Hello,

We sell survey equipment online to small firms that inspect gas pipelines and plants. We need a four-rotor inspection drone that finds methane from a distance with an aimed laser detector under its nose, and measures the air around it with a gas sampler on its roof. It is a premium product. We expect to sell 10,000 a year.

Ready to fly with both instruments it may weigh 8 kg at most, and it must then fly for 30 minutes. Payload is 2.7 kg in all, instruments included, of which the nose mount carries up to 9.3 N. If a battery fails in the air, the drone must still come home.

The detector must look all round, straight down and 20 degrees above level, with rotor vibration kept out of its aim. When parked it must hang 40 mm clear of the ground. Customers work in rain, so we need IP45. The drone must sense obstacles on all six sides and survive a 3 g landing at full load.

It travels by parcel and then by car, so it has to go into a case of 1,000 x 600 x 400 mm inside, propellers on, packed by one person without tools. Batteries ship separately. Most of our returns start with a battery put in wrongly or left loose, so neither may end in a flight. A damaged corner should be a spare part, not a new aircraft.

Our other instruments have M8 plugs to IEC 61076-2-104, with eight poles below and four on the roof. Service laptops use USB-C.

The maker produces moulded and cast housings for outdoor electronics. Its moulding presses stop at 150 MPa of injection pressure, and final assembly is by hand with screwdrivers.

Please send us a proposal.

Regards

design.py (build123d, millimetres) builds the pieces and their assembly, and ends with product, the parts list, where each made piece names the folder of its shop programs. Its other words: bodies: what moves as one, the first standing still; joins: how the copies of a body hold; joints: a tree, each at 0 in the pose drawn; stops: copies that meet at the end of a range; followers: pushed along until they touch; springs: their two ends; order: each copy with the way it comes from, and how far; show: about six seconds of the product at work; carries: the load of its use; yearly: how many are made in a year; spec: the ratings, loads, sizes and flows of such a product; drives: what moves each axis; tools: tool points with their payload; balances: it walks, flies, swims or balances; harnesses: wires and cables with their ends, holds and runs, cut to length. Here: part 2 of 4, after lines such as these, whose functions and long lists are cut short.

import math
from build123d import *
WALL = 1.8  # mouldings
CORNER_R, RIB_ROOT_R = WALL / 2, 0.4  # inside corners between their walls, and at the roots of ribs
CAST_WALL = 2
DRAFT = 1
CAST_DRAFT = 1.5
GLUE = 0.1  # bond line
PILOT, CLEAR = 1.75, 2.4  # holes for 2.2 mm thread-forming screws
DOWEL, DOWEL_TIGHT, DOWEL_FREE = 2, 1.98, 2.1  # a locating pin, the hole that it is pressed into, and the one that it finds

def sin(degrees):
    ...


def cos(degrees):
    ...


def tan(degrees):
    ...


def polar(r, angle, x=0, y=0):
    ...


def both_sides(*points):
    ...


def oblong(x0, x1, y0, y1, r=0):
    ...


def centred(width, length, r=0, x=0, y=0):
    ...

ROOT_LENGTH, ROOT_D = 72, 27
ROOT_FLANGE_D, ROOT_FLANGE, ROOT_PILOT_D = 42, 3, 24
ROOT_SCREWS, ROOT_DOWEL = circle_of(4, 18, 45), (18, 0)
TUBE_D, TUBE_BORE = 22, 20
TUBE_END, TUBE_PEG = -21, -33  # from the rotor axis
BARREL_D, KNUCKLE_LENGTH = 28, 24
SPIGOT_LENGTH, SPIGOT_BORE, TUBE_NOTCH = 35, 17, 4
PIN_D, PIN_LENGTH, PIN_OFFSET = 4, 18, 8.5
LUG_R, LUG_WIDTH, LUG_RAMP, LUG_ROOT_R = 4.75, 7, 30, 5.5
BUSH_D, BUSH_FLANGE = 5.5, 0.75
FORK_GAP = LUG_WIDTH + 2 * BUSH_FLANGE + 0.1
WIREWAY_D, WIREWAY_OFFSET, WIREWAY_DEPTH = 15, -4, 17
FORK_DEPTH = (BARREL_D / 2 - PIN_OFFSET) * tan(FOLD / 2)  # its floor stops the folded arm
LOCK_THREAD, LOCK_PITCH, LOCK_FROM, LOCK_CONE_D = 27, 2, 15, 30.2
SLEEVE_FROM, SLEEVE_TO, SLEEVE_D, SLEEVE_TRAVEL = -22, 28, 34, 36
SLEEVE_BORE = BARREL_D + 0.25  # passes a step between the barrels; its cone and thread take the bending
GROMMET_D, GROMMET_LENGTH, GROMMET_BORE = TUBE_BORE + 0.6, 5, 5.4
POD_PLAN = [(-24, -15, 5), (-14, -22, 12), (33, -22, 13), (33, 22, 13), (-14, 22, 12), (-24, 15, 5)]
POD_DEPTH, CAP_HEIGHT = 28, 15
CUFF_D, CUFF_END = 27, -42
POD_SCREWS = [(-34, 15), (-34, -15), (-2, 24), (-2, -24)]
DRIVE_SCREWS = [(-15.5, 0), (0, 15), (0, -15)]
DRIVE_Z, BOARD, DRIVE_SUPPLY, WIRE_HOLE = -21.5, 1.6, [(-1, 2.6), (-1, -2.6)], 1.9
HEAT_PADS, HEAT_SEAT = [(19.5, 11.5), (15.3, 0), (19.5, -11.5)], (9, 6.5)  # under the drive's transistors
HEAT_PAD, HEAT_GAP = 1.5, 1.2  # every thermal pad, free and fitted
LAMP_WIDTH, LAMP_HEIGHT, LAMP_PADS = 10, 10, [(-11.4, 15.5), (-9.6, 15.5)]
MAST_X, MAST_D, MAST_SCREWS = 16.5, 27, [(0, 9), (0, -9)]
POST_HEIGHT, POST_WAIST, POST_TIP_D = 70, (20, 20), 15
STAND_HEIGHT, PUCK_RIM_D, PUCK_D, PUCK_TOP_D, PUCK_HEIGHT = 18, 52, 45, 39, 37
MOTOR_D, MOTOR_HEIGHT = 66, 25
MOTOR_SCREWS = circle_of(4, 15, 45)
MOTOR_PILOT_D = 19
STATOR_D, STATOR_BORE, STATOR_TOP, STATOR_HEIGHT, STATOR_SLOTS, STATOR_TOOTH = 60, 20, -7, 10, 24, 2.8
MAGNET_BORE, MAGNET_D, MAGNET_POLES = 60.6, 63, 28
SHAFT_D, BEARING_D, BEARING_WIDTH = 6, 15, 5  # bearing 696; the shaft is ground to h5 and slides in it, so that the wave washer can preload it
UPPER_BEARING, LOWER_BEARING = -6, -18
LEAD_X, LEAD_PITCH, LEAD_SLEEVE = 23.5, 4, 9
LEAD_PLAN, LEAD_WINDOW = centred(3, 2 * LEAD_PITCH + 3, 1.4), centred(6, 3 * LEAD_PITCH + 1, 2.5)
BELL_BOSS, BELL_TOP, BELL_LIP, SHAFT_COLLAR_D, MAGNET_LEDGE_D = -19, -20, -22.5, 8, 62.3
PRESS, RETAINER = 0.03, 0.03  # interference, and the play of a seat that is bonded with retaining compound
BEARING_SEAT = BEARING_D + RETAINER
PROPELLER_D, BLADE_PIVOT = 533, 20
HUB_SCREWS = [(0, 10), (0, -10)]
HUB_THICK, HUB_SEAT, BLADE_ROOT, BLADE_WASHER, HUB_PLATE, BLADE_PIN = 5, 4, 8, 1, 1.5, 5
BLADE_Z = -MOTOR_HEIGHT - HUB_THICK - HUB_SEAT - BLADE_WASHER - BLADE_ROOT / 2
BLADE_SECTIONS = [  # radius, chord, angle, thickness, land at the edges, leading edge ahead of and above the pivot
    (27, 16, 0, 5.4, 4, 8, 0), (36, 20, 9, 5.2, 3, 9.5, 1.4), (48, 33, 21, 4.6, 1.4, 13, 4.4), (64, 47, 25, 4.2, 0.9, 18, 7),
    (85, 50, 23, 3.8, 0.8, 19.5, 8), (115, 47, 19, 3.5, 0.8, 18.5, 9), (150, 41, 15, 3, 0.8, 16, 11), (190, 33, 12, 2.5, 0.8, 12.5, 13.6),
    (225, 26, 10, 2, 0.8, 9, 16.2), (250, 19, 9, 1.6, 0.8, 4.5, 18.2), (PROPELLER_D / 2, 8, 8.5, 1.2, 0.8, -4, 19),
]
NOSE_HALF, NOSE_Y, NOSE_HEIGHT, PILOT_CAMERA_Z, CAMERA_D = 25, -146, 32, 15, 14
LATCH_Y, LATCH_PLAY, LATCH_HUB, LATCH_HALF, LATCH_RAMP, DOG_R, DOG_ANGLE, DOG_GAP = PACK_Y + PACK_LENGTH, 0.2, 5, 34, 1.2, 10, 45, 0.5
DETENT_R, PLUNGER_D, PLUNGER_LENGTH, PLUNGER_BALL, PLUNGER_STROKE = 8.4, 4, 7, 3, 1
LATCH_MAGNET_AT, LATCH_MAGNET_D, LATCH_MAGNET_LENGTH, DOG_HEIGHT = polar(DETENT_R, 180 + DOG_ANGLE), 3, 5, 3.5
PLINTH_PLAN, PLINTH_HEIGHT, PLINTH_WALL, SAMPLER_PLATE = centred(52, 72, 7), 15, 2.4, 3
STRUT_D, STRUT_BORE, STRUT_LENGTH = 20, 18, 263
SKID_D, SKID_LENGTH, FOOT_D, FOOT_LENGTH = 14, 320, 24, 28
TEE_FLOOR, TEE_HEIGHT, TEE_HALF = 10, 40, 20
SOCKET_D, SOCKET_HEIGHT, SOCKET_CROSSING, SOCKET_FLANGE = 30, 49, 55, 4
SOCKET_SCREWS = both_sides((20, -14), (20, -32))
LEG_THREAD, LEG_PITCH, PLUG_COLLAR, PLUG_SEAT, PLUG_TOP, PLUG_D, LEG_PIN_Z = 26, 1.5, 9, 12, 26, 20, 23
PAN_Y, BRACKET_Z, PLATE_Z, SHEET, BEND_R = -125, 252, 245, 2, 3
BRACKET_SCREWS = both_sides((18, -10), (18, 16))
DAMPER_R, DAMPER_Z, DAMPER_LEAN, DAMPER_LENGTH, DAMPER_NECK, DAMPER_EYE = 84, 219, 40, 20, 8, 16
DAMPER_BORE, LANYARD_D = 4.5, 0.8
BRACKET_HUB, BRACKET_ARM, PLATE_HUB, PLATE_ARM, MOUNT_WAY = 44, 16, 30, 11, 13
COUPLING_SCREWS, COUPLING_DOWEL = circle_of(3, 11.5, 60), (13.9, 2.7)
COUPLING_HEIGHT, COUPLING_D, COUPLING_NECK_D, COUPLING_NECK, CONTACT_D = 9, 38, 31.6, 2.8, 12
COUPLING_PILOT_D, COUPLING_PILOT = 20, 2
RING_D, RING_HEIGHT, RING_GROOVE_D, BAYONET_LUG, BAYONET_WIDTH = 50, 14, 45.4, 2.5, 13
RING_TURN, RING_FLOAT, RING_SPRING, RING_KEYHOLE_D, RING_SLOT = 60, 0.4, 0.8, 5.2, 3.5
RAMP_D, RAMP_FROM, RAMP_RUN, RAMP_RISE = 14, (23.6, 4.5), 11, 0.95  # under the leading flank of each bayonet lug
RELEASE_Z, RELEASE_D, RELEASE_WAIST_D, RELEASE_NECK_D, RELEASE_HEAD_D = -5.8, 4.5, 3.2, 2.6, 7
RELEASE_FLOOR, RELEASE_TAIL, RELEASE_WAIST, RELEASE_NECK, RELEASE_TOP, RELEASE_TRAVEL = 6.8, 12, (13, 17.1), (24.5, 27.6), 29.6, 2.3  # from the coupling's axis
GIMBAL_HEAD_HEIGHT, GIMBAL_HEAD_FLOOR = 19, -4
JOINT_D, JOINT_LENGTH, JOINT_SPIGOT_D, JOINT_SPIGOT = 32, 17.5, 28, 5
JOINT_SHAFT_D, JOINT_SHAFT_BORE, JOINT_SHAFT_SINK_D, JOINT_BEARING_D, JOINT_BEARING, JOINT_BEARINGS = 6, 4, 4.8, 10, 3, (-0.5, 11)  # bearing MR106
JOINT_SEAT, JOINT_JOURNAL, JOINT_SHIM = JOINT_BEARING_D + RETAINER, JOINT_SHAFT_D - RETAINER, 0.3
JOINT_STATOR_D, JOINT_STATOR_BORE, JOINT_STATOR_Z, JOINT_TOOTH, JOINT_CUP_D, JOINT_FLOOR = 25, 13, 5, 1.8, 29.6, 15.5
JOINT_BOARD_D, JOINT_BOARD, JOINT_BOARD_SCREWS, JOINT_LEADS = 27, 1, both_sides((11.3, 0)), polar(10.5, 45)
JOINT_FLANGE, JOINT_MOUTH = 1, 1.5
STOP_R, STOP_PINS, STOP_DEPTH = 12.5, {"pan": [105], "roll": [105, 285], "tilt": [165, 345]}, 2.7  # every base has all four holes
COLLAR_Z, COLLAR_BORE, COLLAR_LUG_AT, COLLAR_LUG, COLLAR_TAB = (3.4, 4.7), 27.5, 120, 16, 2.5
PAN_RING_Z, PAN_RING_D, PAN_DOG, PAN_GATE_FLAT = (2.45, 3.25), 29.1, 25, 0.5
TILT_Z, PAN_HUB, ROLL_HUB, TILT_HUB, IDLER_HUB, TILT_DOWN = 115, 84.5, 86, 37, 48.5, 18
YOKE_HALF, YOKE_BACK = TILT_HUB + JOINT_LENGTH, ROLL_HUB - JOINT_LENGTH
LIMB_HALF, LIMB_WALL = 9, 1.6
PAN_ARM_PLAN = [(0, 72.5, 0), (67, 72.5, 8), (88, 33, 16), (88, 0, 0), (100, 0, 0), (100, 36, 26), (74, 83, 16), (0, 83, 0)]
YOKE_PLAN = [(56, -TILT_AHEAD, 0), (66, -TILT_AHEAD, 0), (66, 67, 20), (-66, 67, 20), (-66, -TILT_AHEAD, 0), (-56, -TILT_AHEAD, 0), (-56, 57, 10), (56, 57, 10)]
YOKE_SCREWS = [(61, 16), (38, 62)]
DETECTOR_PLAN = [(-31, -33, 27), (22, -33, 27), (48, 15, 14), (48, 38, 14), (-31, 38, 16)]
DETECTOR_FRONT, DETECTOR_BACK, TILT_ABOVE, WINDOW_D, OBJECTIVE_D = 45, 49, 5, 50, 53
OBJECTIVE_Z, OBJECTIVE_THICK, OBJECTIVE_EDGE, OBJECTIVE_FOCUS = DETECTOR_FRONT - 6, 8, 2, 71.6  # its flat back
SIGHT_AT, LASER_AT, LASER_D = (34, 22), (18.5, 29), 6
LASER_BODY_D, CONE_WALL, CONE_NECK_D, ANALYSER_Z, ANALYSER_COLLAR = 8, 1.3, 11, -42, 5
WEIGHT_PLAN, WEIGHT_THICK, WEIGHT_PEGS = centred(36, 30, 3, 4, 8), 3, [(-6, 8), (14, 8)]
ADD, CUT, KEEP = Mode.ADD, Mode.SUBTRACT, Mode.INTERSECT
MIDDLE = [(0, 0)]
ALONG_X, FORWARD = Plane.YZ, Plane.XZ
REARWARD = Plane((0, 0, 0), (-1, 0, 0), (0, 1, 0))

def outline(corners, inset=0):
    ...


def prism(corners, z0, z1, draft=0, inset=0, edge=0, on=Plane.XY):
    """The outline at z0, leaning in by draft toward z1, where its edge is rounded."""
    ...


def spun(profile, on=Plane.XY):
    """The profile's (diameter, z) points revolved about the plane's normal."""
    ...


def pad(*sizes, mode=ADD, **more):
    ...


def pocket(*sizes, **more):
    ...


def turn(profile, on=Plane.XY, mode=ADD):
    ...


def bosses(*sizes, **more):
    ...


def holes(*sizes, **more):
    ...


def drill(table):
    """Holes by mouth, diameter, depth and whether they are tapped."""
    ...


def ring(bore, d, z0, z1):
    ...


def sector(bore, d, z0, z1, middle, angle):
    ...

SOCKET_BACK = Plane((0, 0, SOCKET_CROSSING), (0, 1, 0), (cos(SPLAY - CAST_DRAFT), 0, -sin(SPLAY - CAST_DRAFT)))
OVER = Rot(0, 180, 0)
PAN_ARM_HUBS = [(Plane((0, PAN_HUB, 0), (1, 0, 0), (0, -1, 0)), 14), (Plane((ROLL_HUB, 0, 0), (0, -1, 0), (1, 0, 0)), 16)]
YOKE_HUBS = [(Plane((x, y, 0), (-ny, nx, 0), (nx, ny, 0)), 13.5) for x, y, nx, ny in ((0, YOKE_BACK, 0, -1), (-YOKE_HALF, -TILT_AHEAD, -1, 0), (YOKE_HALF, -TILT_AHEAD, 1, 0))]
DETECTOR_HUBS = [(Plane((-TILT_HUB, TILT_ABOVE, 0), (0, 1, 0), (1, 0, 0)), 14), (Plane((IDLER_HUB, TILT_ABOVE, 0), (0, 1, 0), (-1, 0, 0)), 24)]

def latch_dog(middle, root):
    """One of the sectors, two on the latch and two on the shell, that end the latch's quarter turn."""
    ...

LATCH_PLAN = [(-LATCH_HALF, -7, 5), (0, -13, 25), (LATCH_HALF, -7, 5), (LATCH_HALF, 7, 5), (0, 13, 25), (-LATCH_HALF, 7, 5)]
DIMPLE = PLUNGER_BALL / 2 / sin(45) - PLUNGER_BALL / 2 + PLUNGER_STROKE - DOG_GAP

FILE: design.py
def make_battery_latch():
    """Its ramped wings press both packs onto their bumpers. Two ball plungers hold it in its dimples with 370 N mm; a quarter turn frees the packs.
    When it is shut, the magnet in one dog faces the Hall switch in the spine"""
    with BuildPart() as latch:
        loft([outline(LATCH_PLAN, 3.5), outline(LATCH_PLAN).moved(Pos(0, 0, LATCH_RAMP))])
        bosses(MIDDLE, 2 * DOG_R + 3, LATCH_RAMP, 0, 20)
        pad(LATCH_PLAN, LATCH_RAMP, 3.2, DRAFT, edge=1)
        bosses(MIDDLE, 10.5, 2, LATCH_HUB, 2)
        for side in (1, -1):
            pad(centred(LATCH_HALF - 13.5, 2.6, 1.2, side * (LATCH_HALF / 2 + 4.2)), 2, 11, DRAFT)
        for angle in (0, 180):
            pad(latch_dog(angle + DOG_ANGLE, 5.5), 0, -DOG_HEIGHT, DRAFT)
        bosses([LATCH_MAGNET_AT], LATCH_MAGNET_D + 2.2, 0, -DOG_HEIGHT, DRAFT)
        holes([LATCH_MAGNET_AT], LATCH_MAGNET_D + GLUE, LATCH_MAGNET_LENGTH - DOG_HEIGHT, -DOG_HEIGHT, -0.5)
        holes(MIDDLE, 4.2, 0, LATCH_HUB)
        with PolarLocations(DETENT_R, 4):
            turn([(0, 0), (2 * DIMPLE, 0), (2 * DIMPLE - 1.6, 0.8), (0, 0.8)], mode=CUT)
    return latch.part


# Arms


def lug_edge(way):
    """The face of a hinge half seen along the pin: butt face, ramp and the round of the lug, which points to way along x."""
    foot = PIN_OFFSET - LUG_R / sin(LUG_RAMP)
    corners = [(0, -BARREL_D / 2 - 2, 0), (0, foot, LUG_ROOT_R), (LUG_R, foot + LUG_R / tan(LUG_RAMP), LUG_R), (LUG_R, PIN_OFFSET + LUG_R * tan(35), LUG_R)]
    return [(way * x, y, r) for x, y, r in [*corners, (*polar(12, 160, *corners[-1][:2]), 0)]]


CHEEK_EDGE = [(-6, -14.4, 0), (5.2, 5, LUG_ROOT_R), (6.3, 8.5, 0), (10, 16, 0)]  # the knuckle is cut back to here beside its lug
ROOT_OUTSIDE = [
    (BARREL_D, LUG_R), (BARREL_D, SLEEVE_FROM + 4), (LOCK_CONE_D, SLEEVE_FROM), (LOCK_CONE_D, SLEEVE_FROM - 1), (ROOT_D, SLEEVE_FROM - 4),
    (ROOT_D, ROOT_FLANGE + 1 - ROOT_LENGTH), (ROOT_D + 2, ROOT_FLANGE - ROOT_LENGTH), (ROOT_FLANGE_D - 1, ROOT_FLANGE - ROOT_LENGTH),
    (ROOT_FLANGE_D, ROOT_FLANGE - 0.5 - ROOT_LENGTH), (ROOT_FLANGE_D, -ROOT_LENGTH), (ROOT_PILOT_D - 0.1, -ROOT_LENGTH),
    (ROOT_PILOT_D - 0.1, -ROOT_LENGTH - 2.5), (ROOT_PILOT_D - 1.1, -ROOT_LENGTH - 3),
]
ROOT_INSIDE = [(TUBE_BORE + 1, -ROOT_LENGTH - 3), (TUBE_BORE, -ROOT_LENGTH - 2.5), (TUBE_BORE, -12), (0, -12)]


def make_arm_root():
    """The fixed hinge half: flange, stub, a cone that seats the lock sleeve, and a fork."""
    with BuildPart() as root:
        turn([(0, LUG_R), *ROOT_OUTSIDE, *ROOT_INSIDE], ALONG_X)
        edge = lug_edge(1)
        pocket([(12, -16, 0), (12, edge[-1][1], 0), *reversed(edge)], -BARREL_D, BARREL_D)
        pocket(oblong(-FORK_DEPTH, 12, WIREWAY_OFFSET, BARREL_D), -FORK_GAP / 2, FORK_GAP / 2)
        holes([(WIREWAY_OFFSET, 0)], WIREWAY_D, LUG_R, -WIREWAY_DEPTH, on=ALONG_X)
        holes([(0, PIN_OFFSET)], PIN_D - 0.02, -BARREL_D, BARREL_D)
        holes(ROOT_SCREWS, 3.4, -ROOT_LENGTH, ROOT_FLANGE - ROOT_LENGTH, on=ALONG_X)
        holes([ROOT_DOWEL], DOWEL_TIGHT, -ROOT_LENGTH, ROOT_FLANGE - ROOT_LENGTH, on=ALONG_X)
    return root.part


KNUCKLE_END, TUBE_PIN = KNUCKLE_LENGTH + SPIGOT_LENGTH, (KNUCKLE_LENGTH + TUBE_NOTCH - 1.5, 0)
KNUCKLE_OUTSIDE = [
    (TUBE_BORE - 1.2, KNUCKLE_END), (TUBE_BORE - 2 * GLUE, KNUCKLE_END - 1), (TUBE_BORE - 2 * GLUE, KNUCKLE_LENGTH),
    (LOCK_THREAD - 2, KNUCKLE_LENGTH), (LOCK_THREAD, KNUCKLE_LENGTH - 1), (LOCK_THREAD, LOCK_FROM - 3.5), (BARREL_D, LOCK_FROM - 4), (BARREL_D, -LUG_R),
]
KNUCKLE_INSIDE = [(SPIGOT_BORE, KNUCKLE_END), (SPIGOT_BORE, 11), (0, 11)]


def make_arm_knuckle():
    """The moving hinge half, bonded into the tube and clocked in it by a pin, with an M27 x 2 thread for the lock sleeve."""
    with BuildPart() as knuckle:
        turn([*KNUCKLE_OUTSIDE, (0, -LUG_R), *reversed(KNUCKLE_INSIDE)], ALONG_X)
        edge = lug_edge(-1)
        pocket([*edge, (-12, edge[-1][1], 0), (-12, -16, 0)], -BARREL_D, BARREL_D)
        for side in (1, -1):
            pocket([*CHEEK_EDGE, (-6, 16, 0)], side * LUG_WIDTH / 2, side * BARREL_D)
        holes([(WIREWAY_OFFSET, 0)], WIREWAY_D, -LUG_R, WIREWAY_DEPTH, on=ALONG_X)
        holes([(0, PIN_OFFSET)], BUSH_D, -LUG_WIDTH, LUG_WIDTH)
        holes([TUBE_PIN], DOWEL_TIGHT, 0, TUBE_D)
    return knuckle.part


SLEEVE_INSIDE = [(LOCK_CONE_D, SLEEVE_FROM), (SLEEVE_BORE, SLEEVE_FROM + 3.55), (SLEEVE_BORE, LOCK_FROM - 1), (LOCK_THREAD - LOCK_PITCH - 0.4, LOCK_FROM)]


def sleeve_moulding():
    """Slides over the joint, and its thread drives it onto the root's cone."""
    with BuildPart() as sleeve:
        turn([(0, SLEEVE_FROM), (SLEEVE_D, SLEEVE_FROM), (SLEEVE_D - 1.6, SLEEVE_TO - 3), (LOCK_THREAD + 3, SLEEVE_TO), (0, SLEEVE_TO)])
        with PolarLocations(SLEEVE_D / 2, 12):
            pad(centred(2.8, 3.4, 1.2), SLEEVE_FROM, 16, 0.8)
        turn([
            (0, SLEEVE_FROM), (LOCK_CONE_D - 0.3, SLEEVE_FROM), (SLEEVE_BORE - 0.2, SLEEVE_FROM + 3.45), (SLEEVE_BORE - 0.8, LOCK_FROM - 1.2),
            (LOCK_THREAD - LOCK_PITCH - 0.2, LOCK_FROM - 0.2), (LOCK_THREAD - LOCK_PITCH - 0.6, SLEEVE_TO), (0, SLEEVE_TO),
        ], mode=CUT)
    return sleeve.part


def make_lock_sleeve():
    with BuildPart() as sleeve:
        add(sleeve_moulding())
        turn([(0, SLEEVE_FROM), *SLEEVE_INSIDE, (0, LOCK_FROM)], mode=CUT)
        holes(MIDDLE, LOCK_THREAD, 0, SLEEVE_TO)
    return sleeve.part


def make_arm_grommet():
    """Grips the harness at each end of an arm"""
    with BuildPart() as grommet:
        turn(ring(GROMMET_BORE, GROMMET_D, 0, GROMMET_LENGTH))
    return grommet.part


def pod_body(side, inset=0):
    height, edge = (CAP_HEIGHT, 2.6) if side > 0 else (POD_DEPTH, 3)
    return prism(POD_PLAN, 0, side * (height - inset), CAST_DRAFT, inset, edge - inset)


def pod_half(side, wall, ear):
    """What pod and cap share: the shell, half of the cuff and four screw ears."""
    turn([(0, CUFF_END - 0.5), (CUFF_D - 2, CUFF_END), (CUFF_D, CUFF_END + 1.5), (CUFF_D, -18), (0, -18)], ALONG_X)
    pocket(centred(100, 60), 0, -side * CUFF_D)
    add(pod_body(side))
    bosses(POD_SCREWS, 6.6, 0, side * ear, 3)
    add(pod_body(side, wall), mode=CUT)
    holes(MIDDLE, TUBE_D + 2 * GLUE, CUFF_END - 1, -17, on=ALONG_X)


POD_HOLES = [  # mouth, diameter, depth, tapped
    (Pos(0, 0, -POD_DEPTH) * OVER, MOTOR_PILOT_D, CAST_WALL + 0.5, False),
    *[(Pos(x, y, -POD_DEPTH) * OVER, 3.4, CAST_WALL + 0.5, False) for x, y in MOTOR_SCREWS],
    *[(Pos(x, y), 2.5, 6.2, True) for x, y in POD_SCREWS],
    *[(Pos(x, y, DRIVE_Z), 2, 7.5, True) for x, y in DRIVE_SCREWS],
]


def pod_casting():
    """Seats the motor and cools its drive."""
    floor = CAST_WALL - POD_DEPTH
    with BuildPart() as pod:
        pod_half(-1, CAST_WALL, 9)
        bosses(DRIVE_SCREWS, 5.2, floor - 1, DRIVE_Z, 3)
        for x, y in HEAT_PADS:
            pad(centred(*HEAT_SEAT, 1.5, x, y), floor - 1, DRIVE_Z - HEAT_GAP, 3)
        with Locations((LEAD_X, 0)):
            pocket(LEAD_WINDOW, floor + 0.5, -POD_DEPTH - 0.5, 4)
    return pod.part


def make_motor_pod():
    with BuildPart() as pod:
        add(pod_casting())
        drill(POD_HOLES)
    return pod.part


def make_lead_grommet():
    """Seals the pod's floor round the motor's leads"""
    with BuildPart() as grommet:
        pad(LEAD_WINDOW, 0, -CAST_WALL, 4, -0.15)
        pad(LEAD_WINDOW, 0, 1, 4, -0.6)
        pocket(LEAD_PLAN, -CAST_WALL, 1, inset=0.15)
    return grommet.part


def make_pod_cap():
    with BuildPart() as cap:
        pod_half(1, WALL, 3.5)
        holes(POD_SCREWS, 2.9, 0, 3.5)
        holes(POD_SCREWS, 4.9, 3.5, CAP_HEIGHT, -0.5)
        bosses([(TUBE_PEG, 0)], 2.9, TUBE_D / 2 + 1, TUBE_BORE / 2, DRAFT)  # clocks the pod on the tube
        holes([(MAST_X + x, y) for x, y in MAST_SCREWS], CLEAR, CAP_HEIGHT - WALL, CAP_HEIGHT)
        holes([(MAST_X, 0)], 8, CAP_HEIGHT - WALL, CAP_HEIGHT)
        pocket(centred(8, LAMP_WIDTH + 0.6, 0, POD_PLAN[2][0]), 0, LAMP_HEIGHT + GLUE, DRAFT)
    return cap.part


def make_lamp_lens():
    with BuildPart() as lens:
        pad(oblong(-LAMP_WIDTH / 2 - 2, LAMP_WIDTH / 2 + 2, 0.2, LAMP_HEIGHT + 1.5, 1), -1.2, 0, 2)
        pad(oblong(-LAMP_WIDTH / 2, LAMP_WIDTH / 2, 0.3, LAMP_HEIGHT - 0.1, 1), 0, WALL + 0.8, 2, edge=0.6)
    return lens.part


def post_profile(inset=0):
    return [(0, 0), (MAST_D - 2 * inset, 0), (POST_WAIST[0] - 2 * inset, POST_WAIST[1]), (POST_TIP_D - 2 * inset, POST_HEIGHT - 2 - inset / 2), (POST_TIP_D - 4 - inset, POST_HEIGHT - inset), (0, POST_HEIGHT - inset)]


def make_radio_post():
    with BuildPart() as post:
        bosses(MAST_SCREWS, 5.6, 0, POST_HEIGHT, -0.5)
        turn(post_profile(WALL / 2), mode=KEEP)
        turn([*post_profile()[1:], *reversed(post_profile(WALL)[1:])])
        holes(MAST_SCREWS, PILOT, 0, 6)
    return post.part


def make_puck_stand():
    with BuildPart() as stand:
        turn([
            (8, 0), (MAST_D - 1, 0), (MAST_D, STAND_HEIGHT - 3), (PUCK_RIM_D - 0.08, STAND_HEIGHT - 2), (PUCK_RIM_D, STAND_HEIGHT), (PUCK_D - 4, STAND_HEIGHT),
            (PUCK_D - 4.5, STAND_HEIGHT + 2), (PUCK_D - 6.6, STAND_HEIGHT + 2), (PUCK_D - 6.8, STAND_HEIGHT), (MAST_D - 3.6, STAND_HEIGHT), (MAST_D - 4.6, WALL), (8, WALL),
        ])
        rims = stand.edges().filter_by(GeomType.CIRCLE)
        fillet([rims.filter_by_position(Axis.Z, z - 0.01, z + 0.01).sort_by(SortBy.RADIUS)[-1] for z in (WALL, STAND_HEIGHT - 3)], CORNER_R)
        bosses(MAST_SCREWS, 5.4, 1, 7, DRAFT)
        holes(MAST_SCREWS, PILOT, 0, 7)
    return stand.part


def make_puck_dome():
    with BuildPart() as dome:
        turn([
            (PUCK_D - 2 * WALL, 0), (PUCK_RIM_D, 0), (PUCK_RIM_D - 1, 1.8), (PUCK_D, 3.5), (PUCK_TOP_D, PUCK_HEIGHT), (0, PUCK_HEIGHT),
            (0, PUCK_HEIGHT - WALL), (PUCK_TOP_D - 2 * WALL + 0.3, PUCK_HEIGHT - WALL),
        ])
        rims = dome.edges().filter_by(GeomType.CIRCLE).sort_by(Axis.Z)
        fillet(rims[-2:], 3)
    return dome.part


# Rotor motors and propellers

BASE_OUTSIDE = [
    (MOTOR_PILOT_D - 0.9, 1.5), (MOTOR_PILOT_D - 0.1, 1.1), (MOTOR_PILOT_D - 0.1, 0), (MOTOR_D - 4, 0), (MOTOR_D - 2, -2.5), (24, -2.5), (23.4, STATOR_TOP),
    (STATOR_BORE - 0.04, STATOR_TOP), (STATOR_BORE - 0.04, LOWER_BEARING + 0.5), (STATOR_BORE - 1, LOWER_BEARING),
]
BASE_LOWER_SEAT = [(BEARING_D + 0.6, LOWER_BEARING), (BEARING_SEAT, LOWER_BEARING + 0.3), (BEARING_SEAT, LOWER_BEARING + BEARING_WIDTH), (13, LOWER_BEARING + BEARING_WIDTH)]
BASE_UPPER_SEAT = [(BEARING_D + 0.6, 1.5), (BEARING_SEAT, 1.2), (BEARING_SEAT, UPPER_BEARING), (13, UPPER_BEARING)]


def base_features():
    bosses(MOTOR_SCREWS, 7.4, -2, STATOR_TOP + 1, 3)
    with PolarLocations(0, 8):  # cooling windows; the leads pass through one
        pocket([(20, -6.2, 1.5), (27.5, -8.6, 1.5), (27.5, 8.6, 1.5), (20, 6.2, 1.5)], 0.5, -3, 4)


def make_motor_base():
    with BuildPart() as base:
        turn([*BASE_OUTSIDE, *BASE_LOWER_SEAT, *reversed(BASE_UPPER_SEAT)])
        base_features()
        holes(MOTOR_SCREWS, 3, 0, STATOR_TOP + 1)
    return base.part


BELL_SEAT_D = MAGNET_LEDGE_D - 2 * RETAINER
BELL_LEAD_IN = [(SHAFT_D + 0.6, BELL_BOSS), (SHAFT_D - PRESS, BELL_BOSS - 0.5)]


def bell_windows():
    with PolarLocations(0, 6):
        pocket([(13.5, -5.5, 2), (26, -12.7, 2), (29.8, 0, 14), (26, 12.7, 2), (13.5, 5.5, 2)], BELL_TOP + 1, -MOTOR_HEIGHT - 1, 3)


def make_motor_bell():
    with BuildPart() as bell:
        turn([
            (0, -MOTOR_HEIGHT), (MOTOR_D - 0.2, -MOTOR_HEIGHT), (MOTOR_D - 0.4, BELL_LIP), (BELL_SEAT_D, BELL_LIP), (BELL_SEAT_D, BELL_TOP - 0.4),
            (BELL_SEAT_D - 0.8, BELL_TOP), (10, BELL_TOP), (9.2, BELL_BOSS), (0, BELL_BOSS),
        ])
        bell_windows()
        turn([(0, BELL_BOSS), *BELL_LEAD_IN, (SHAFT_D - PRESS, -MOTOR_HEIGHT), (0, -MOTOR_HEIGHT)], mode=CUT)
        holes(HUB_SCREWS, 3, -MOTOR_HEIGHT, BELL_TOP)
    return bell.part


MAGNET_Z = STATOR_TOP - STATOR_HEIGHT - 0.5
FLUX_INSIDE = [(MAGNET_D + GLUE, -4), (MAGNET_D + GLUE, MAGNET_Z), (MAGNET_LEDGE_D, MAGNET_Z), (MAGNET_LEDGE_D, BELL_LIP)]


def make_flux_ring():
    with BuildPart() as flux_ring:
        turn([*FLUX_INSIDE, (MOTOR_D, BELL_LIP), (MOTOR_D, FLUX_INSIDE[0][1])])
    return flux_ring.part


CLIP_Z = UPPER_BEARING + BEARING_WIDTH + 0.5
SHAFT_END = BLADE_Z - BLADE_ROOT / 2 - BLADE_WASHER - HUB_PLATE
SHAFT_OUTSIDE = [(SHAFT_D - 0.6, 1.6), (SHAFT_D, 1.3), (SHAFT_D, SHAFT_END + 0.5), (SHAFT_D - 0.6, SHAFT_END)]
CLIP_GROOVE = (5.7, CLIP_Z - 0.1, CLIP_Z + 0.7)  # DIN 471


def make_motor_shaft():
    """Pressed into the bell up to its collar; collar and groove set the bearings' preload."""
    with BuildPart() as shaft:
        turn([(0, SHAFT_OUTSIDE[0][1]), *SHAFT_OUTSIDE, (0, SHAFT_END)])
        bosses(MIDDLE, SHAFT_COLLAR_D, BELL_BOSS, LOWER_BEARING)
        turn(ring(CLIP_GROOVE[0], SHAFT_D + 1, *CLIP_GROOVE[1:]), mode=CUT)
    return shaft.part


HUB_BOSS, HUB_PILOT = HUB_THICK + MOTOR_HEIGHT + BELL_TOP, SHAFT_D + 0.02


def hub_casting():
    """Its two bosses reach into the bell's windows, and take the blade screws with their shoulders."""
    with BuildPart() as hub:
        pad([(-27, -6, 5), (0, -16, 12), (27, -6, 5), (27, 6, 5), (0, 16, 12), (-27, 6, 5)], 0, HUB_THICK, 2)
        bosses(both_sides((BLADE_PIVOT, 0)), 9, 1, HUB_BOSS, 3)
        bosses(both_sides((BLADE_PIVOT, 0)), 11, 0, -HUB_SEAT, 3)
        holes(both_sides((BLADE_PIVOT, 0)), BLADE_PIN - 0.6, -HUB_SEAT, 0, CAST_DRAFT)
        holes(both_sides((BLADE_PIVOT, 0)), 3, HUB_BOSS, 0, CAST_DRAFT)
    return hub.part


def make_propeller_hub():
    with BuildPart() as hub:
        add(hub_casting())
        holes(both_sides((BLADE_PIVOT, 0)), 4, 0, HUB_BOSS)
        holes(both_sides((BLADE_PIVOT, 0)), BLADE_PIN, 0, -HUB_SEAT)
        holes(MIDDLE, HUB_PILOT, 0, HUB_THICK)
        holes(HUB_SCREWS, 3.4, 0, HUB_THICK)
    return hub.part


HUB_PLATE_PLAN, HUB_PLATE_HOLES = centred(53, 13, 6), [(0, SHAFT_D + 0.2), *both_sides((BLADE_PIVOT, BLADE_PIN + 0.1))]


def make_hub_plate():
    """Ties the two blade screws against the blades' pull, 800 N each at full speed."""
    with BuildPart() as plate:
        extrude(outline(HUB_PLATE_PLAN), HUB_PLATE)
        for x, d in HUB_PLATE_HOLES:
            holes([(x, 0)], d, 0, HUB_PLATE)
    return plate.part


def aerofoil(radius, chord, angle, thickness, land, ahead, above):
    stations = [(0, 0, 0), (0.12, 0.72, 0.5), (0.35, 1, 1), (0.7, 0.58, 0.75), (1, 0, 0)]  # shares of chord, thickness and camber
    swell = (thickness - land) / 2
    upper, lower = [
        [Vector(radius - BLADE_PIVOT, ahead - s * chord * cos(angle), above - s * chord * sin(angle) + side * (land / 2 + t * swell) + c * swell * min(angle / 12, 1)) for s, t, c in stations]
        for side in (1, -1)
    ]
    skins = [Edge.make_spline(points, parameters=[s for s, _, _ in stations]) for points in (upper, lower)]
    return Face(Wire([skins[0], Edge.make_line(upper[-1], lower[-1]), skins[1], Edge.make_line(lower[0], upper[0])]))


def make_blade_ccw():
    with BuildPart() as blade:
        loft([aerofoil(*section) for section in BLADE_SECTIONS])
        for side in (1, -1):
            pad([(-8.5, -8.5, 8), (10, -9.5, 1), (10, 9.5, 1), (-8.5, 8.5, 8)], 0, side * (BLADE_ROOT / 2 - 0.9), 2)
        bosses(MIDDLE, 11, -BLADE_ROOT / 2, BLADE_ROOT / 2)
        holes(MIDDLE, BLADE_PIN + 0.2, -BLADE_ROOT / 2, BLADE_ROOT / 2)
    return blade.part


def make_blade_cw():
    other_hand = make_blade_ccw()
    with BuildPart() as blade:
        mirror(other_hand, Plane.XZ)
    return blade.part


# Legs


def socket_casting():
    """A cup on a slanting flange; M26 x 1.5 in its mouth takes the leg lock."""
    with BuildPart() as flange:
        pad(oblong(-24, 16, -25.5, 25.5, 2), SOCKET_HEIGHT, 0, CAST_DRAFT)
        pad(oblong(-40, 40, -37, 20), 0, SOCKET_FLANGE, on=SOCKET_BACK, mode=KEEP)
    with BuildPart() as hollow:
        bosses(MIDDLE, PLUG_D - 1.8, PLUG_TOP, SOCKET_HEIGHT - 3, 2)
        pocket(centred(80, 160), -40, SOCKET_FLANGE, on=SOCKET_BACK)
    with BuildPart() as socket:
        bosses(MIDDLE, SOCKET_D, 0, SOCKET_HEIGHT, -0.8)
        pocket(centred(80, 160), -40, 0, on=SOCKET_BACK)
        add(flange.part)
        add(hollow.part, mode=CUT)
    return socket.part


def make_leg_socket():
    with BuildPart() as socket:
        add(socket_casting())
        holes(MIDDLE, LEG_THREAD, 0, PLUG_COLLAR)
        holes(MIDDLE, LEG_THREAD - LEG_PITCH, 0, PLUG_SEAT)
        holes(MIDDLE, PLUG_D, 0, PLUG_TOP + 1)
        holes([(0, LEG_PIN_Z)], 2.98, -SOCKET_D / 2 - 1, SOCKET_D / 2 + 1, on=FORWARD)
        holes(SOCKET_SCREWS, 3.4, 0, SOCKET_FLANGE, on=SOCKET_BACK)
    return socket.part


PLUG_BORE, PLUG_END, PLUG_SLOT, STRUT_PIN_Z = 15, -21, 3.1, PLUG_COLLAR - TUBE_NOTCH + 1.5
PLUG_OUTSIDE = [
    (PLUG_D - 1.7, PLUG_TOP), (PLUG_D - 0.1, PLUG_TOP - 0.8), (PLUG_D - 0.1, PLUG_SEAT), (24, PLUG_SEAT), (24, PLUG_COLLAR),
    (STRUT_BORE - 2 * GLUE, PLUG_COLLAR), (STRUT_BORE - 2 * GLUE, PLUG_END + 1), (STRUT_BORE - 1, PLUG_END),
]


def make_leg_plug():
    """Bonded into the strut, with a cross pin in the strut's notches; its slot straddles the socket's pin and keeps the skid straight"""
    with BuildPart() as plug:
        turn([(PLUG_BORE, PLUG_TOP), *PLUG_OUTSIDE, (PLUG_BORE, PLUG_END)])
        pocket(centred(PLUG_SLOT, SOCKET_D), LEG_PIN_Z - 2, PLUG_TOP)
        holes([(0, STRUT_PIN_Z)], DOWEL_TIGHT, -STRUT_D, STRUT_D, on=FORWARD)
    return plug.part


LEG_LOCK_BORE = STRUT_D + 0.3
LEG_LOCK_OUTSIDE = [(23.8, PLUG_COLLAR), (23.8, 7), (LEG_THREAD, 6), (LEG_THREAD, 0), (23.8, -1.2), (23.8, -3), (SOCKET_D - 1, -3), (SOCKET_D, -3.5), (SOCKET_D, -10), (SOCKET_D - 3, -12)]


def make_leg_lock():
    with BuildPart() as lock:
        turn([(LEG_LOCK_BORE, PLUG_COLLAR), *LEG_LOCK_OUTSIDE, (LEG_LOCK_BORE, LEG_LOCK_OUTSIDE[-1][1])])
    return lock.part


def make_skid_tee():
    with BuildPart() as tee:
        turn([(0, 0), (14, 0), (STRUT_D + 5, TEE_FLOOR + 1), (STRUT_D + 4.6, TEE_HEIGHT - 1), (STRUT_D + 3, TEE_HEIGHT), (0, TEE_HEIGHT)])
        turn([(0, -TEE_HALF), (SKID_D + 3, -TEE_HALF), (SKID_D + 4.5, 4 - TEE_HALF), (SKID_D + 4.5, TEE_HALF - 4), (SKID_D + 3, TEE_HALF), (0, TEE_HALF)], FORWARD)
        holes(MIDDLE, STRUT_D + GLUE, TEE_FLOOR, TEE_HEIGHT, -0.5)
        pad(centred(DOWEL, STRUT_D + 1), TEE_FLOOR, TEE_FLOOR + TUBE_NOTCH - 1, 0.5)  # keys the strut
        for side in (1, -1):
            holes(MIDDLE, SKID_D + GLUE, 0, side * TEE_HALF, -0.5, FORWARD)
    return tee.part


def make_skid_foot():
    depth = FOOT_LENGTH - 3
    with BuildPart() as foot:
        turn([(0, -3), (FOOT_D, -3), (FOOT_D, depth - 7), (SKID_D + 3, depth), (0, depth)])
        fillet(foot.edges().filter_by(GeomType.CIRCLE).sort_by(Axis.Z)[:2], 7)
        holes(MIDDLE, SKID_D - 0.4, 0, depth)
    return foot.part


# Damped mount and payload coupling


def spider_arm(z, side):
    """Where an arm of the sheet at height z starts to bend, and how far its damper hole lies past the bend; side is 1 above the dampers, -1 below."""
    offset = DAMPER_LENGTH / 2 if side > 0 else -DAMPER_LENGTH / 2 - SHEET
    drop = z - DAMPER_Z - offset * cos(DAMPER_LEAN)
    setback = BEND_R * tan(DAMPER_LEAN / 2)
    return DAMPER_R + offset * sin(DAMPER_LEAN) - drop / tan(DAMPER_LEAN) - setback, drop / sin(DAMPER_LEAN) - setback


def spider_leaf(reach, width):
    """An arm beyond its bend, with the damper's eye."""
    eye = DAMPER_EYE / 2
    flare = [(reach - 12, -width / 2, 4), (reach - 5, -eye, 4)] if width < DAMPER_EYE else []
    half = [(0, -width / 2, 0), *flare, (reach + eye, -eye, eye - 0.5)]
    return [*half, *[(x, -y, r) for x, y, r in reversed(half)]]


def spider_hub(hub, width):
    return [(*polar(side * width / 2, angle + 90, *polar(hub - width / 2, angle)), 0) for angle in (45, 135, 225, 315) for side in (-1, 1)]

def spider(z, side, hub, width):
    bend, reach = spider_arm(z, side)
    slope = Plane(Pos(bend, 0, -BEND_R) * Rot(0, DAMPER_LEAN, 0) * Pos(0, 0, BEND_R))
    pad(spider_hub(hub, width), 0, SHEET)
    with PolarLocations(0, 4, 45):
        pad(oblong(0, bend, -width / 2, width / 2), 0, SHEET)
        add(Solid.revolve(outline(oblong(-width / 2, width / 2, 0, SHEET)).moved(ALONG_X.offset(bend).location), DAMPER_LEAN, Axis((bend, 0, -BEND_R), (0, 1, 0))))
        pad(spider_leaf(reach, width), 0, SHEET, on=slope)
        holes([(reach, 0)], DAMPER_NECK, 0, SHEET, on=slope)
    holes(MIDDLE, MOUNT_WAY, 0, SHEET)


def make_gimbal_bracket():
    with BuildPart() as bracket:
        spider(BRACKET_Z, 1, BRACKET_HUB, BRACKET_ARM)
        holes(BRACKET_SCREWS, 3.4, 0, SHEET)
    return bracket.part


PLATE_SCREWS = [(y, -x) for x, y in COUPLING_SCREWS]


def make_damper_plate():
    with BuildPart() as plate:
        spider(PLATE_Z, -1, PLATE_HUB, PLATE_ARM)
        holes(PLATE_SCREWS, 2.9, 0, SHEET)
    return plate.part


def make_damper():
    end = DAMPER_LENGTH / 2
    half = [(14, 2), (12.5, 5), (9.5, end - 2.5), (12, end - 1.5), (12, end), (DAMPER_NECK, end), (DAMPER_NECK, end + SHEET), (11.5, end + SHEET), (11.5, end + SHEET + 0.8), (8, end + SHEET + 2.4), (DAMPER_BORE, end + SHEET + 2.4)]
    with BuildPart() as damper:
        turn([*half, *[(d, -z) for d, z in reversed(half)]])
    return damper.part


COUPLING_OUTSIDE = [(COUPLING_NECK_D - 0.6, 0), (COUPLING_NECK_D, -0.3), (COUPLING_NECK_D, -COUPLING_NECK), (COUPLING_D, -COUPLING_NECK), (COUPLING_D, -COUPLING_HEIGHT)]
COUPLING_END = -COUPLING_HEIGHT - COUPLING_PILOT
COUPLING_SPIGOT = [(COUPLING_PILOT_D - 0.05, -COUPLING_HEIGHT), (COUPLING_PILOT_D - 0.05, COUPLING_END + 0.6), (COUPLING_PILOT_D - 1, COUPLING_END)]


def make_coupling_base():
    """Its spigot centres the gimbal head; its dowel clocks the head and keeps the release button in."""
    with BuildPart() as base:
        turn([(CONTACT_D, 0), *COUPLING_OUTSIDE, *COUPLING_SPIGOT, (CONTACT_D, COUPLING_END)])
        holes(COUPLING_SCREWS, 2.5, 0, -COUPLING_HEIGHT)
        holes([(0, RELEASE_Z)], RELEASE_D + 0.1, RELEASE_FLOOR, COUPLING_D, on=ALONG_X)
        holes([COUPLING_DOWEL], DOWEL_TIGHT, -COUPLING_HEIGHT, 0)
    return base.part


RING_SHOULDER = RING_SPRING - COUPLING_NECK
RING_OUTSIDE = [(RING_D - 2, -RING_HEIGHT), (RING_D, 1 - RING_HEIGHT), (RING_D, -RING_FLOAT)]
RING_INSIDE = [(COUPLING_D + 1.6, -RING_HEIGHT), (COUPLING_D + 0.6, 0.5 - RING_HEIGHT), (COUPLING_D + 0.6, RING_SHOULDER), (COUPLING_NECK_D + 0.15, RING_SHOULDER), (COUPLING_NECK_D + 0.15, -RING_FLOAT)]
RING_GROOVE = (RING_GROOVE_D, -COUPLING_HEIGHT - BAYONET_LUG, -COUPLING_NECK - 0.2)
RING_GAP = [(12, -BAYONET_WIDTH / 2 - 1.5, 0), (RING_GROOVE_D / 2 - 0.8, -BAYONET_WIDTH / 2 - 1.5, 2.5), (RING_GROOVE_D / 2 - 0.8, BAYONET_WIDTH / 2 + 1.5, 2.5), (12, BAYONET_WIDTH / 2 + 1.5, 0)]
RING_KEYHOLE = Plane(Rot(0, 0, RING_TURN / 2) * Pos(RING_D / 2, 0, RELEASE_Z) * ALONG_X.location)
SLOT_END = RING_D / 2 * sin(RING_TURN / 2 + math.degrees(RELEASE_NECK_D / RING_D))
SLOT_Z = RELEASE_Z - RING_FLOAT / 2
SLOT_PLAN = oblong(-SLOT_END, SLOT_END - 1, SLOT_Z - RING_SLOT / 2, SLOT_Z + RING_SLOT / 2, 1.55)
RING_BACKLASH = round(math.degrees((RING_KEYHOLE_D - RELEASE_NECK_D) / RING_D))


def make_coupling_ring():
    """The knurled bayonet ring: the gimbal head's lugs pass three gaps into its groove, and draw it down on its wave washer.
    The button fills its keyhole when it is locked, and the slot ends its turn where the lugs are free."""
    with BuildPart() as lock_ring:
        turn([*RING_OUTSIDE, *reversed(RING_INSIDE)])
        holes(MIDDLE, *RING_GROOVE)
        with PolarLocations(0, 3, RING_TURN / 2):
            pocket(RING_GAP, -RING_HEIGHT, RING_GROOVE[1] + 0.5)
        holes(MIDDLE, RING_KEYHOLE_D, 0, -4, on=RING_KEYHOLE)
        pocket(SLOT_PLAN, COUPLING_D / 2 - 2, RING_D, on=ALONG_X)
    return lock_ring.part


RELEASE_HEAD = [(RELEASE_HEAD_D, RELEASE_NECK[1]), (RELEASE_HEAD_D, RELEASE_TOP)]


def make_release_button():
    """Its body locks the ring; pressed, it offers its neck to the ring's slot. The coupling's dowel lies in its waist."""
    with BuildPart() as button:
        turn([(0, RELEASE_TAIL), (RELEASE_D, RELEASE_TAIL), (RELEASE_D, RELEASE_NECK[1]), *RELEASE_HEAD, (0, RELEASE_TOP)])
        turn(ring(RELEASE_WAIST_D, RELEASE_HEAD_D, *RELEASE_WAIST), mode=CUT)
        turn(ring(RELEASE_NECK_D, RELEASE_HEAD_D, *RELEASE_NECK), mode=CUT)
    return button.part


BAYONET_R = RING_GROOVE_D / 2 - 1.3
BAYONET_PLAN = [(*polar(y, angle + 90, *polar(x, angle)), r) for angle in (60, 180, 300) for x, y, r in (
    (17.5, -BAYONET_WIDTH / 2 - 0.5, 2.2), (BAYONET_R, 1 - BAYONET_WIDTH / 2, 1), (BAYONET_R, BAYONET_WIDTH / 2 - 1, 1), (17.5, BAYONET_WIDTH / 2 + 0.5, 2.2), (*polar(22, 60), 16),
)]
HEAD_OUTSIDE = [(JOINT_D, -GIMBAL_HEAD_HEIGHT), (JOINT_D, -BAYONET_LUG), (44.6, -BAYONET_LUG), (44.6, 0)]
HEAD_INSIDE = [(JOINT_SPIGOT_D + 0.7, -GIMBAL_HEAD_HEIGHT), (JOINT_SPIGOT_D + 0.1, 0.3 - GIMBAL_HEAD_HEIGHT), (JOINT_SPIGOT_D + 0.1, GIMBAL_HEAD_FLOOR), (CONTACT_D, GIMBAL_HEAD_FLOOR)]
HEAD_RECESS = [(COUPLING_PILOT_D + 0.6, 0), (COUPLING_PILOT_D, -0.3), (COUPLING_PILOT_D, -COUPLING_PILOT - 0.2), (CONTACT_D, -COUPLING_PILOT - 0.2)]


def make_gimbal_head():
    with BuildPart() as head:
        turn([*HEAD_OUTSIDE, *HEAD_RECESS, *reversed(HEAD_INSIDE)])
        pad(BAYONET_PLAN, 0, -GIMBAL_HEAD_HEIGHT, mode=KEEP)
        with PolarLocations(0, 3, RING_TURN):
            add(Solid.extrude(Face(Wire.make_circle(RAMP_D / 2, Plane((*RAMP_FROM, -BAYONET_LUG)))), (0, RAMP_RUN, RAMP_RISE)), mode=CUT)
        holes([(0, JOINT_SPIGOT / 2 - GIMBAL_HEAD_HEIGHT)], 2.2, -JOINT_D, JOINT_D, on=FORWARD)
        holes([COUPLING_DOWEL], DOWEL_FREE, 0, -2.2)
    return head.part


# Gimbal

JOINT_TOP = JOINT_BEARINGS[1] + JOINT_BEARING
JOINT_END = JOINT_LENGTH + JOINT_SPIGOT
JOINT_SPIGOT_PROFILE = [(JOINT_D, 0), (JOINT_SPIGOT_D, 0), (JOINT_SPIGOT_D, 0.4 - JOINT_SPIGOT), (JOINT_SPIGOT_D - 0.8, -JOINT_SPIGOT)]
JOINT_BASE_OUTSIDE = [
    (JOINT_STATOR_BORE - 0.7, JOINT_TOP), (JOINT_STATOR_BORE - 0.04, JOINT_TOP - 0.4), (JOINT_STATOR_BORE - 0.04, JOINT_STATOR_Z), (15, JOINT_STATOR_Z), (15, JOINT_FLANGE), (JOINT_D, JOINT_FLANGE), *JOINT_SPIGOT_PROFILE,
]
STOP_HOLES = [polar(STOP_R, angle) for angle in STOP_PINS["roll"] + STOP_PINS["tilt"]]
JOINT_FRONT_SEAT = [(JOINT_BEARING_D + 0.6, JOINT_TOP), (JOINT_SEAT, JOINT_TOP - 0.3), (JOINT_SEAT, JOINT_BEARINGS[1]), (9, JOINT_BEARINGS[1])]
JOINT_BACK_SEAT = [(18, -JOINT_SPIGOT), (18, JOINT_BEARINGS[0]), (JOINT_BEARING_D + 0.6, JOINT_BEARINGS[0]), (JOINT_SEAT, JOINT_BEARINGS[0] + 0.3), (JOINT_SEAT, JOINT_BEARINGS[0] + JOINT_BEARING), (9, JOINT_BEARINGS[0] + JOINT_BEARING)]


def spigot_holes(z):
    """Two radial M2 holes: mouth, diameter, depth, tapped."""
    return [(Rot(0, 0, angle) * Pos(0, JOINT_SPIGOT_D / 2, z) * REARWARD.location, 2, 5.3, True) for angle in (0, 180)]


def make_joint_base():
    with BuildPart() as base:
        turn([*JOINT_BASE_OUTSIDE, *JOINT_BACK_SEAT, *reversed(JOINT_FRONT_SEAT)])
        drill(spigot_holes(-JOINT_SPIGOT / 2))
        holes(JOINT_BOARD_SCREWS, 1.6, -JOINT_SPIGOT, -0.6)
        holes([JOINT_LEADS], 5, -JOINT_SPIGOT, JOINT_FLANGE)
        holes(STOP_HOLES, DOWEL_TIGHT, JOINT_FLANGE - STOP_DEPTH, JOINT_FLANGE)
    return base.part


JOINT_ROTOR_OUTSIDE = [(JOINT_D, JOINT_MOUTH), *[(d, JOINT_LENGTH - z) for d, z in JOINT_SPIGOT_PROFILE]]
JOINT_ROTOR_INSIDE = [(JOINT_CUP_D, JOINT_MOUTH), (JOINT_CUP_D, 13), (JOINT_CUP_D - 2, 13), (JOINT_CUP_D - 2, JOINT_FLOOR), (JOINT_SHAFT_D - PRESS, JOINT_FLOOR)]


def make_joint_rotor():
    with BuildPart() as rotor:
        turn([*JOINT_ROTOR_OUTSIDE, (JOINT_SHAFT_D - PRESS, JOINT_END), *reversed(JOINT_ROTOR_INSIDE)])
        drill(spigot_holes(JOINT_LENGTH + JOINT_SPIGOT / 2))
        with Locations(Rot(0, 0, COLLAR_LUG_AT)):
            pocket(oblong(0, JOINT_D, -COLLAR_TAB / 2, COLLAR_TAB / 2), JOINT_MOUTH, COLLAR_Z[1])
    return rotor.part


def make_stop_collar():
    """Keyed and bonded into the rotor's mouth; its lug meets the pins of the base 2 degrees beyond each end of the travel."""
    with BuildPart() as collar:
        turn(ring(COLLAR_BORE, JOINT_CUP_D - GLUE, *COLLAR_Z))
        sector(JOINT_STATOR_D + 0.3, COLLAR_BORE + 1, *COLLAR_Z, 0, COLLAR_LUG)
        for inner, low in ((COLLAR_BORE / 2, COLLAR_Z[0]), (JOINT_CUP_D / 2, JOINT_MOUTH)):
            pad(oblong(inner, JOINT_D / 2, -COLLAR_TAB / 2, COLLAR_TAB / 2), COLLAR_Z[1], low, 0.5, 0.04)
    return collar.part


PAN_RING_SWING = 180 - PAN_DOG / 2 - math.degrees(math.asin(DOWEL / 2 / STOP_R))


def make_pan_ring():
    """Lost motion: the collar's lug takes it along by one dog until the other meets the pin, 322 degrees each way. The axis finds its turn there at power-up.
    The lower dog lies on +x, where a flat sinks the gate's scar clear of the rotor."""
    bore, skirt = 2 * STOP_R - 1.8, JOINT_FLANGE + 0.1
    with BuildPart() as pan_ring:
        turn(ring(bore, PAN_RING_D, *PAN_RING_Z))
        turn(ring(COLLAR_BORE - 0.1, PAN_RING_D, skirt, PAN_RING_Z[0]))
        sector(bore, COLLAR_BORE, skirt, PAN_RING_Z[0], 0, PAN_DOG)
        sector(bore, COLLAR_BORE - 0.5, PAN_RING_Z[1], COLLAR_Z[1], COLLAR_LUG_AT - STOP_PINS["pan"][0], PAN_DOG)
        pocket(oblong(PAN_RING_D / 2 - PAN_GATE_FLAT, JOINT_D, -JOINT_D, JOINT_D), skirt, PAN_RING_Z[1])
    return pan_ring.part


JOINT_SHAFT_OUTSIDE = [
    (JOINT_SHAFT_D - 0.6, -4.1), (JOINT_JOURNAL, -3.8), (JOINT_JOURNAL, JOINT_TOP), (7.4, JOINT_TOP), (7.4, JOINT_FLOOR),
    (JOINT_SHAFT_D + 0.01, JOINT_FLOOR), (JOINT_SHAFT_D + 0.01, JOINT_END - 0.5), (JOINT_SHAFT_D - 0.6, JOINT_END),
]
JOINT_CLIP_Z = JOINT_BEARINGS[0] - JOINT_SHIM - 0.7
JOINT_GROOVE = (5.7, JOINT_CLIP_Z - 0.05, JOINT_CLIP_Z + 0.75)  # DIN 471


def make_joint_shaft():
    """Both mouths of the bore are countersunk for the wires that twist in it."""
    low, sink = JOINT_SHAFT_OUTSIDE[0][1], (JOINT_SHAFT_SINK_D - JOINT_SHAFT_BORE) / 2
    with BuildPart() as shaft:
        turn([(JOINT_SHAFT_BORE, low + sink), (JOINT_SHAFT_SINK_D, low), *JOINT_SHAFT_OUTSIDE, (JOINT_SHAFT_SINK_D, JOINT_END), (JOINT_SHAFT_BORE, JOINT_END - sink)])
        turn(ring(JOINT_GROOVE[0], JOINT_SHAFT_D + 1, *JOINT_GROOVE[1:]), mode=CUT)
    return shaft.part


PIVOT_SHOULDER = YOKE_HALF - IDLER_HUB
PIVOT_OUTSIDE = [
    (JOINT_SHAFT_D - 0.6, PIVOT_SHOULDER + JOINT_BEARING + 0.3), (JOINT_JOURNAL, PIVOT_SHOULDER + JOINT_BEARING), (JOINT_JOURNAL, PIVOT_SHOULDER),
    (7.4, PIVOT_SHOULDER), (7.4, PIVOT_SHOULDER - 0.7), (JOINT_D - 8, PIVOT_SHOULDER - 0.7), (JOINT_D, 2), *JOINT_SPIGOT_PROFILE,
]
PIVOT_INSIDE = [(18, -JOINT_SPIGOT), (18, 3), (0, 3)]


def make_tilt_pivot():
    with BuildPart() as pivot:
        turn([(0, PIVOT_OUTSIDE[0][1]), *PIVOT_OUTSIDE, *PIVOT_INSIDE])
        drill(spigot_holes(-JOINT_SPIGOT / 2))
    return pivot.part


CARRIER_INSIDE = [(JOINT_BEARING_D + 0.6, 0), (JOINT_SEAT, 0.3), (JOINT_SEAT, JOINT_BEARING), (9, JOINT_BEARING)]


def make_bearing_carrier():
    with BuildPart() as carrier:
        turn([*CARRIER_INSIDE, (9, JOINT_SPIGOT), (JOINT_SPIGOT_D, JOINT_SPIGOT), (JOINT_SPIGOT_D, 0)])
        drill(spigot_holes(JOINT_SPIGOT / 2))
    return carrier.part


def limb_body(plan, hubs, side, inset=0):
    """Half of a gimbal arm: a channel that ends in barrels round the joints' spigots."""
    bore = JOINT_D - inset / LIMB_WALL * (JOINT_D - JOINT_SPIGOT_D - 0.1)
    barrels = [spun([(0, 0), (bore, 0), (bore, depth - 2.6 - inset / 2), (bore - 3.6 + inset, depth - 0.8 - inset), (0, depth - inset)], face) for face, depth in hubs]
    return prism(plan, 0, side * (LIMB_HALF - inset), 2, inset, 3 - inset).fuse(*barrels).cut(prism(centred(300, 300), 0, -side * JOINT_D))


def hub_screws(hubs):
    return [tuple(face.offset(JOINT_SPIGOT / 2).origin)[:2] for face, _ in hubs]


def screw_to_spigots(hubs, side):
    bosses(hub_screws(hubs), 4.6, side * (JOINT_D / 2 - 1), side * (JOINT_D / 2 + 0.2), 2)
    holes(hub_screws(hubs), 2.2, side * (JOINT_SPIGOT_D / 2 - 1), side * JOINT_D)


def pan_arm_half(side):
    with BuildPart() as half:
        add(limb_body(PAN_ARM_PLAN, PAN_ARM_HUBS, side))
        add(limb_body(PAN_ARM_PLAN, PAN_ARM_HUBS, side, LIMB_WALL), mode=CUT)
        screw_to_spigots(PAN_ARM_HUBS, side)
    return half.part


def make_pan_arm_left():
    return pan_arm_half(1)


def make_pan_arm_right():
    return pan_arm_half(-1)


def yoke_half(side):
    with BuildPart() as half:
        add(limb_body(YOKE_PLAN, YOKE_HUBS, side))
        add(limb_body(YOKE_PLAN, YOKE_HUBS, side, LIMB_WALL), mode=CUT)
        screw_to_spigots(YOKE_HUBS, side)
        bosses(YOKE_SCREWS, 7.4, 0, side * (LIMB_HALF - 1), -DRAFT)
        if side > 0:
            holes(YOKE_SCREWS, PILOT, 0, LIMB_HALF - LIMB_WALL)
        else:
            holes(YOKE_SCREWS, CLEAR, 0, -WALL)
            holes(YOKE_SCREWS, 4.6, -WALL, -LIMB_HALF, -DRAFT)
    return half.part


def make_yoke_top():
    return yoke_half(1)


def make_yoke_bottom():
    return yoke_half(-1)


def detector_body(side, inset=0):
    length, edge = (DETECTOR_FRONT, 2.5) if side > 0 else (DETECTOR_BACK, 9)
    return prism(DETECTOR_PLAN, 0, side * (length - inset), DRAFT, inset, edge - inset)


def detector_half(side):
    for face, depth in DETECTOR_HUBS:
        bosses(MIDDLE, JOINT_D, 0, depth, on=face)
    pocket(centred(300, 300), 0, -side * JOINT_D)
    add(detector_body(side))
    add(detector_body(side, WALL), mode=CUT)
    for face, depth in DETECTOR_HUBS:
        holes(MIDDLE, JOINT_SPIGOT_D + 0.1, 0, depth, on=face)
    screw_to_spigots(DETECTOR_HUBS, side)


LENS_LIP = OBJECTIVE_Z + OBJECTIVE_EDGE + 0.9


def make_detector_front():
    with BuildPart() as shell:
        detector_half(1)
        turn([(0, DETECTOR_FRONT - 1), (WINDOW_D + 5, DETECTOR_FRONT - 1), (WINDOW_D + 4, DETECTOR_FRONT + 3), (0, DETECTOR_FRONT + 3)])
        bosses(MIDDLE, OBJECTIVE_D, DETECTOR_FRONT - WALL, LENS_LIP, DRAFT)  # centres the lens cone
        holes(MIDDLE, WINDOW_D, LENS_LIP, DETECTOR_FRONT + 3, -5)
        holes([SIGHT_AT], CAMERA_D + GLUE, DETECTOR_FRONT - WALL, DETECTOR_FRONT)
        holes([LASER_AT], LASER_D + 2 * GLUE, DETECTOR_FRONT - WALL, DETECTOR_FRONT)
    return shell.part


def make_detector_back():
    with BuildPart() as shell:
        detector_half(-1)
        bosses(WEIGHT_PEGS, 3.3, 1 - DETECTOR_BACK, WALL + WEIGHT_THICK - DETECTOR_BACK, DRAFT)
    return shell.part


def make_balance_weight():
    """Brings the detector's centre of mass onto the tilt axis"""
    with BuildPart() as weight:
        extrude(outline(WEIGHT_PLAN), WEIGHT_THICK)
        holes(WEIGHT_PEGS, 3.5, 0, WEIGHT_THICK)
    return weight.part


CONE_RIM, CONE_END = DETECTOR_FRONT - WALL, ANALYSER_Z + ANALYSER_COLLAR
CONE_INSIDE = [
    (OBJECTIVE_D + 0.15, CONE_RIM), (OBJECTIVE_D + 0.06, OBJECTIVE_Z), (WINDOW_D + 0.6, OBJECTIVE_Z), (CONE_NECK_D + 0.3, CONE_END + 7), (CONE_NECK_D, CONE_END),
]


def make_lens_cone():
    """The optical bench. It seats objective and laser; the analyser is slid across the end of its neck onto the laser's echo, and bonded there"""
    seat, neck = OBJECTIVE_D + 2 * CONE_WALL, CONE_NECK_D + 2 * CONE_WALL
    with BuildPart() as cone:
        turn([(0, CONE_END), (neck + 0.4, CONE_END), (neck + 0.7, CONE_END + 7), (seat - 2.6, OBJECTIVE_Z - 2), (seat, OBJECTIVE_Z - CONE_WALL), (seat + 0.2, CONE_RIM), (0, CONE_RIM)])
        bosses([LASER_AT], LASER_BODY_D + 2 * CONE_WALL + 0.2, CONE_RIM, CONE_RIM - 10, DRAFT)
        with Locations(Rot(0, 0, math.degrees(math.atan2(LASER_AT[1], LASER_AT[0])))):
            pad(oblong(OBJECTIVE_D / 2, math.hypot(*LASER_AT), -1.2, 1.2), CONE_RIM, OBJECTIVE_Z - 1, DRAFT)
        turn([(0, CONE_RIM), *CONE_INSIDE, (0, CONE_END)], mode=CUT)
        holes([LASER_AT], LASER_BODY_D + 0.05, CONE_RIM - 10, CONE_RIM, -0.5)
    return cone.part


# Roof sampler


def plinth_body(inset=0):
    return prism(PLINTH_PLAN, 0, PLINTH_HEIGHT - inset, 3, inset, max(3 - inset, PLINTH_WALL / 2))
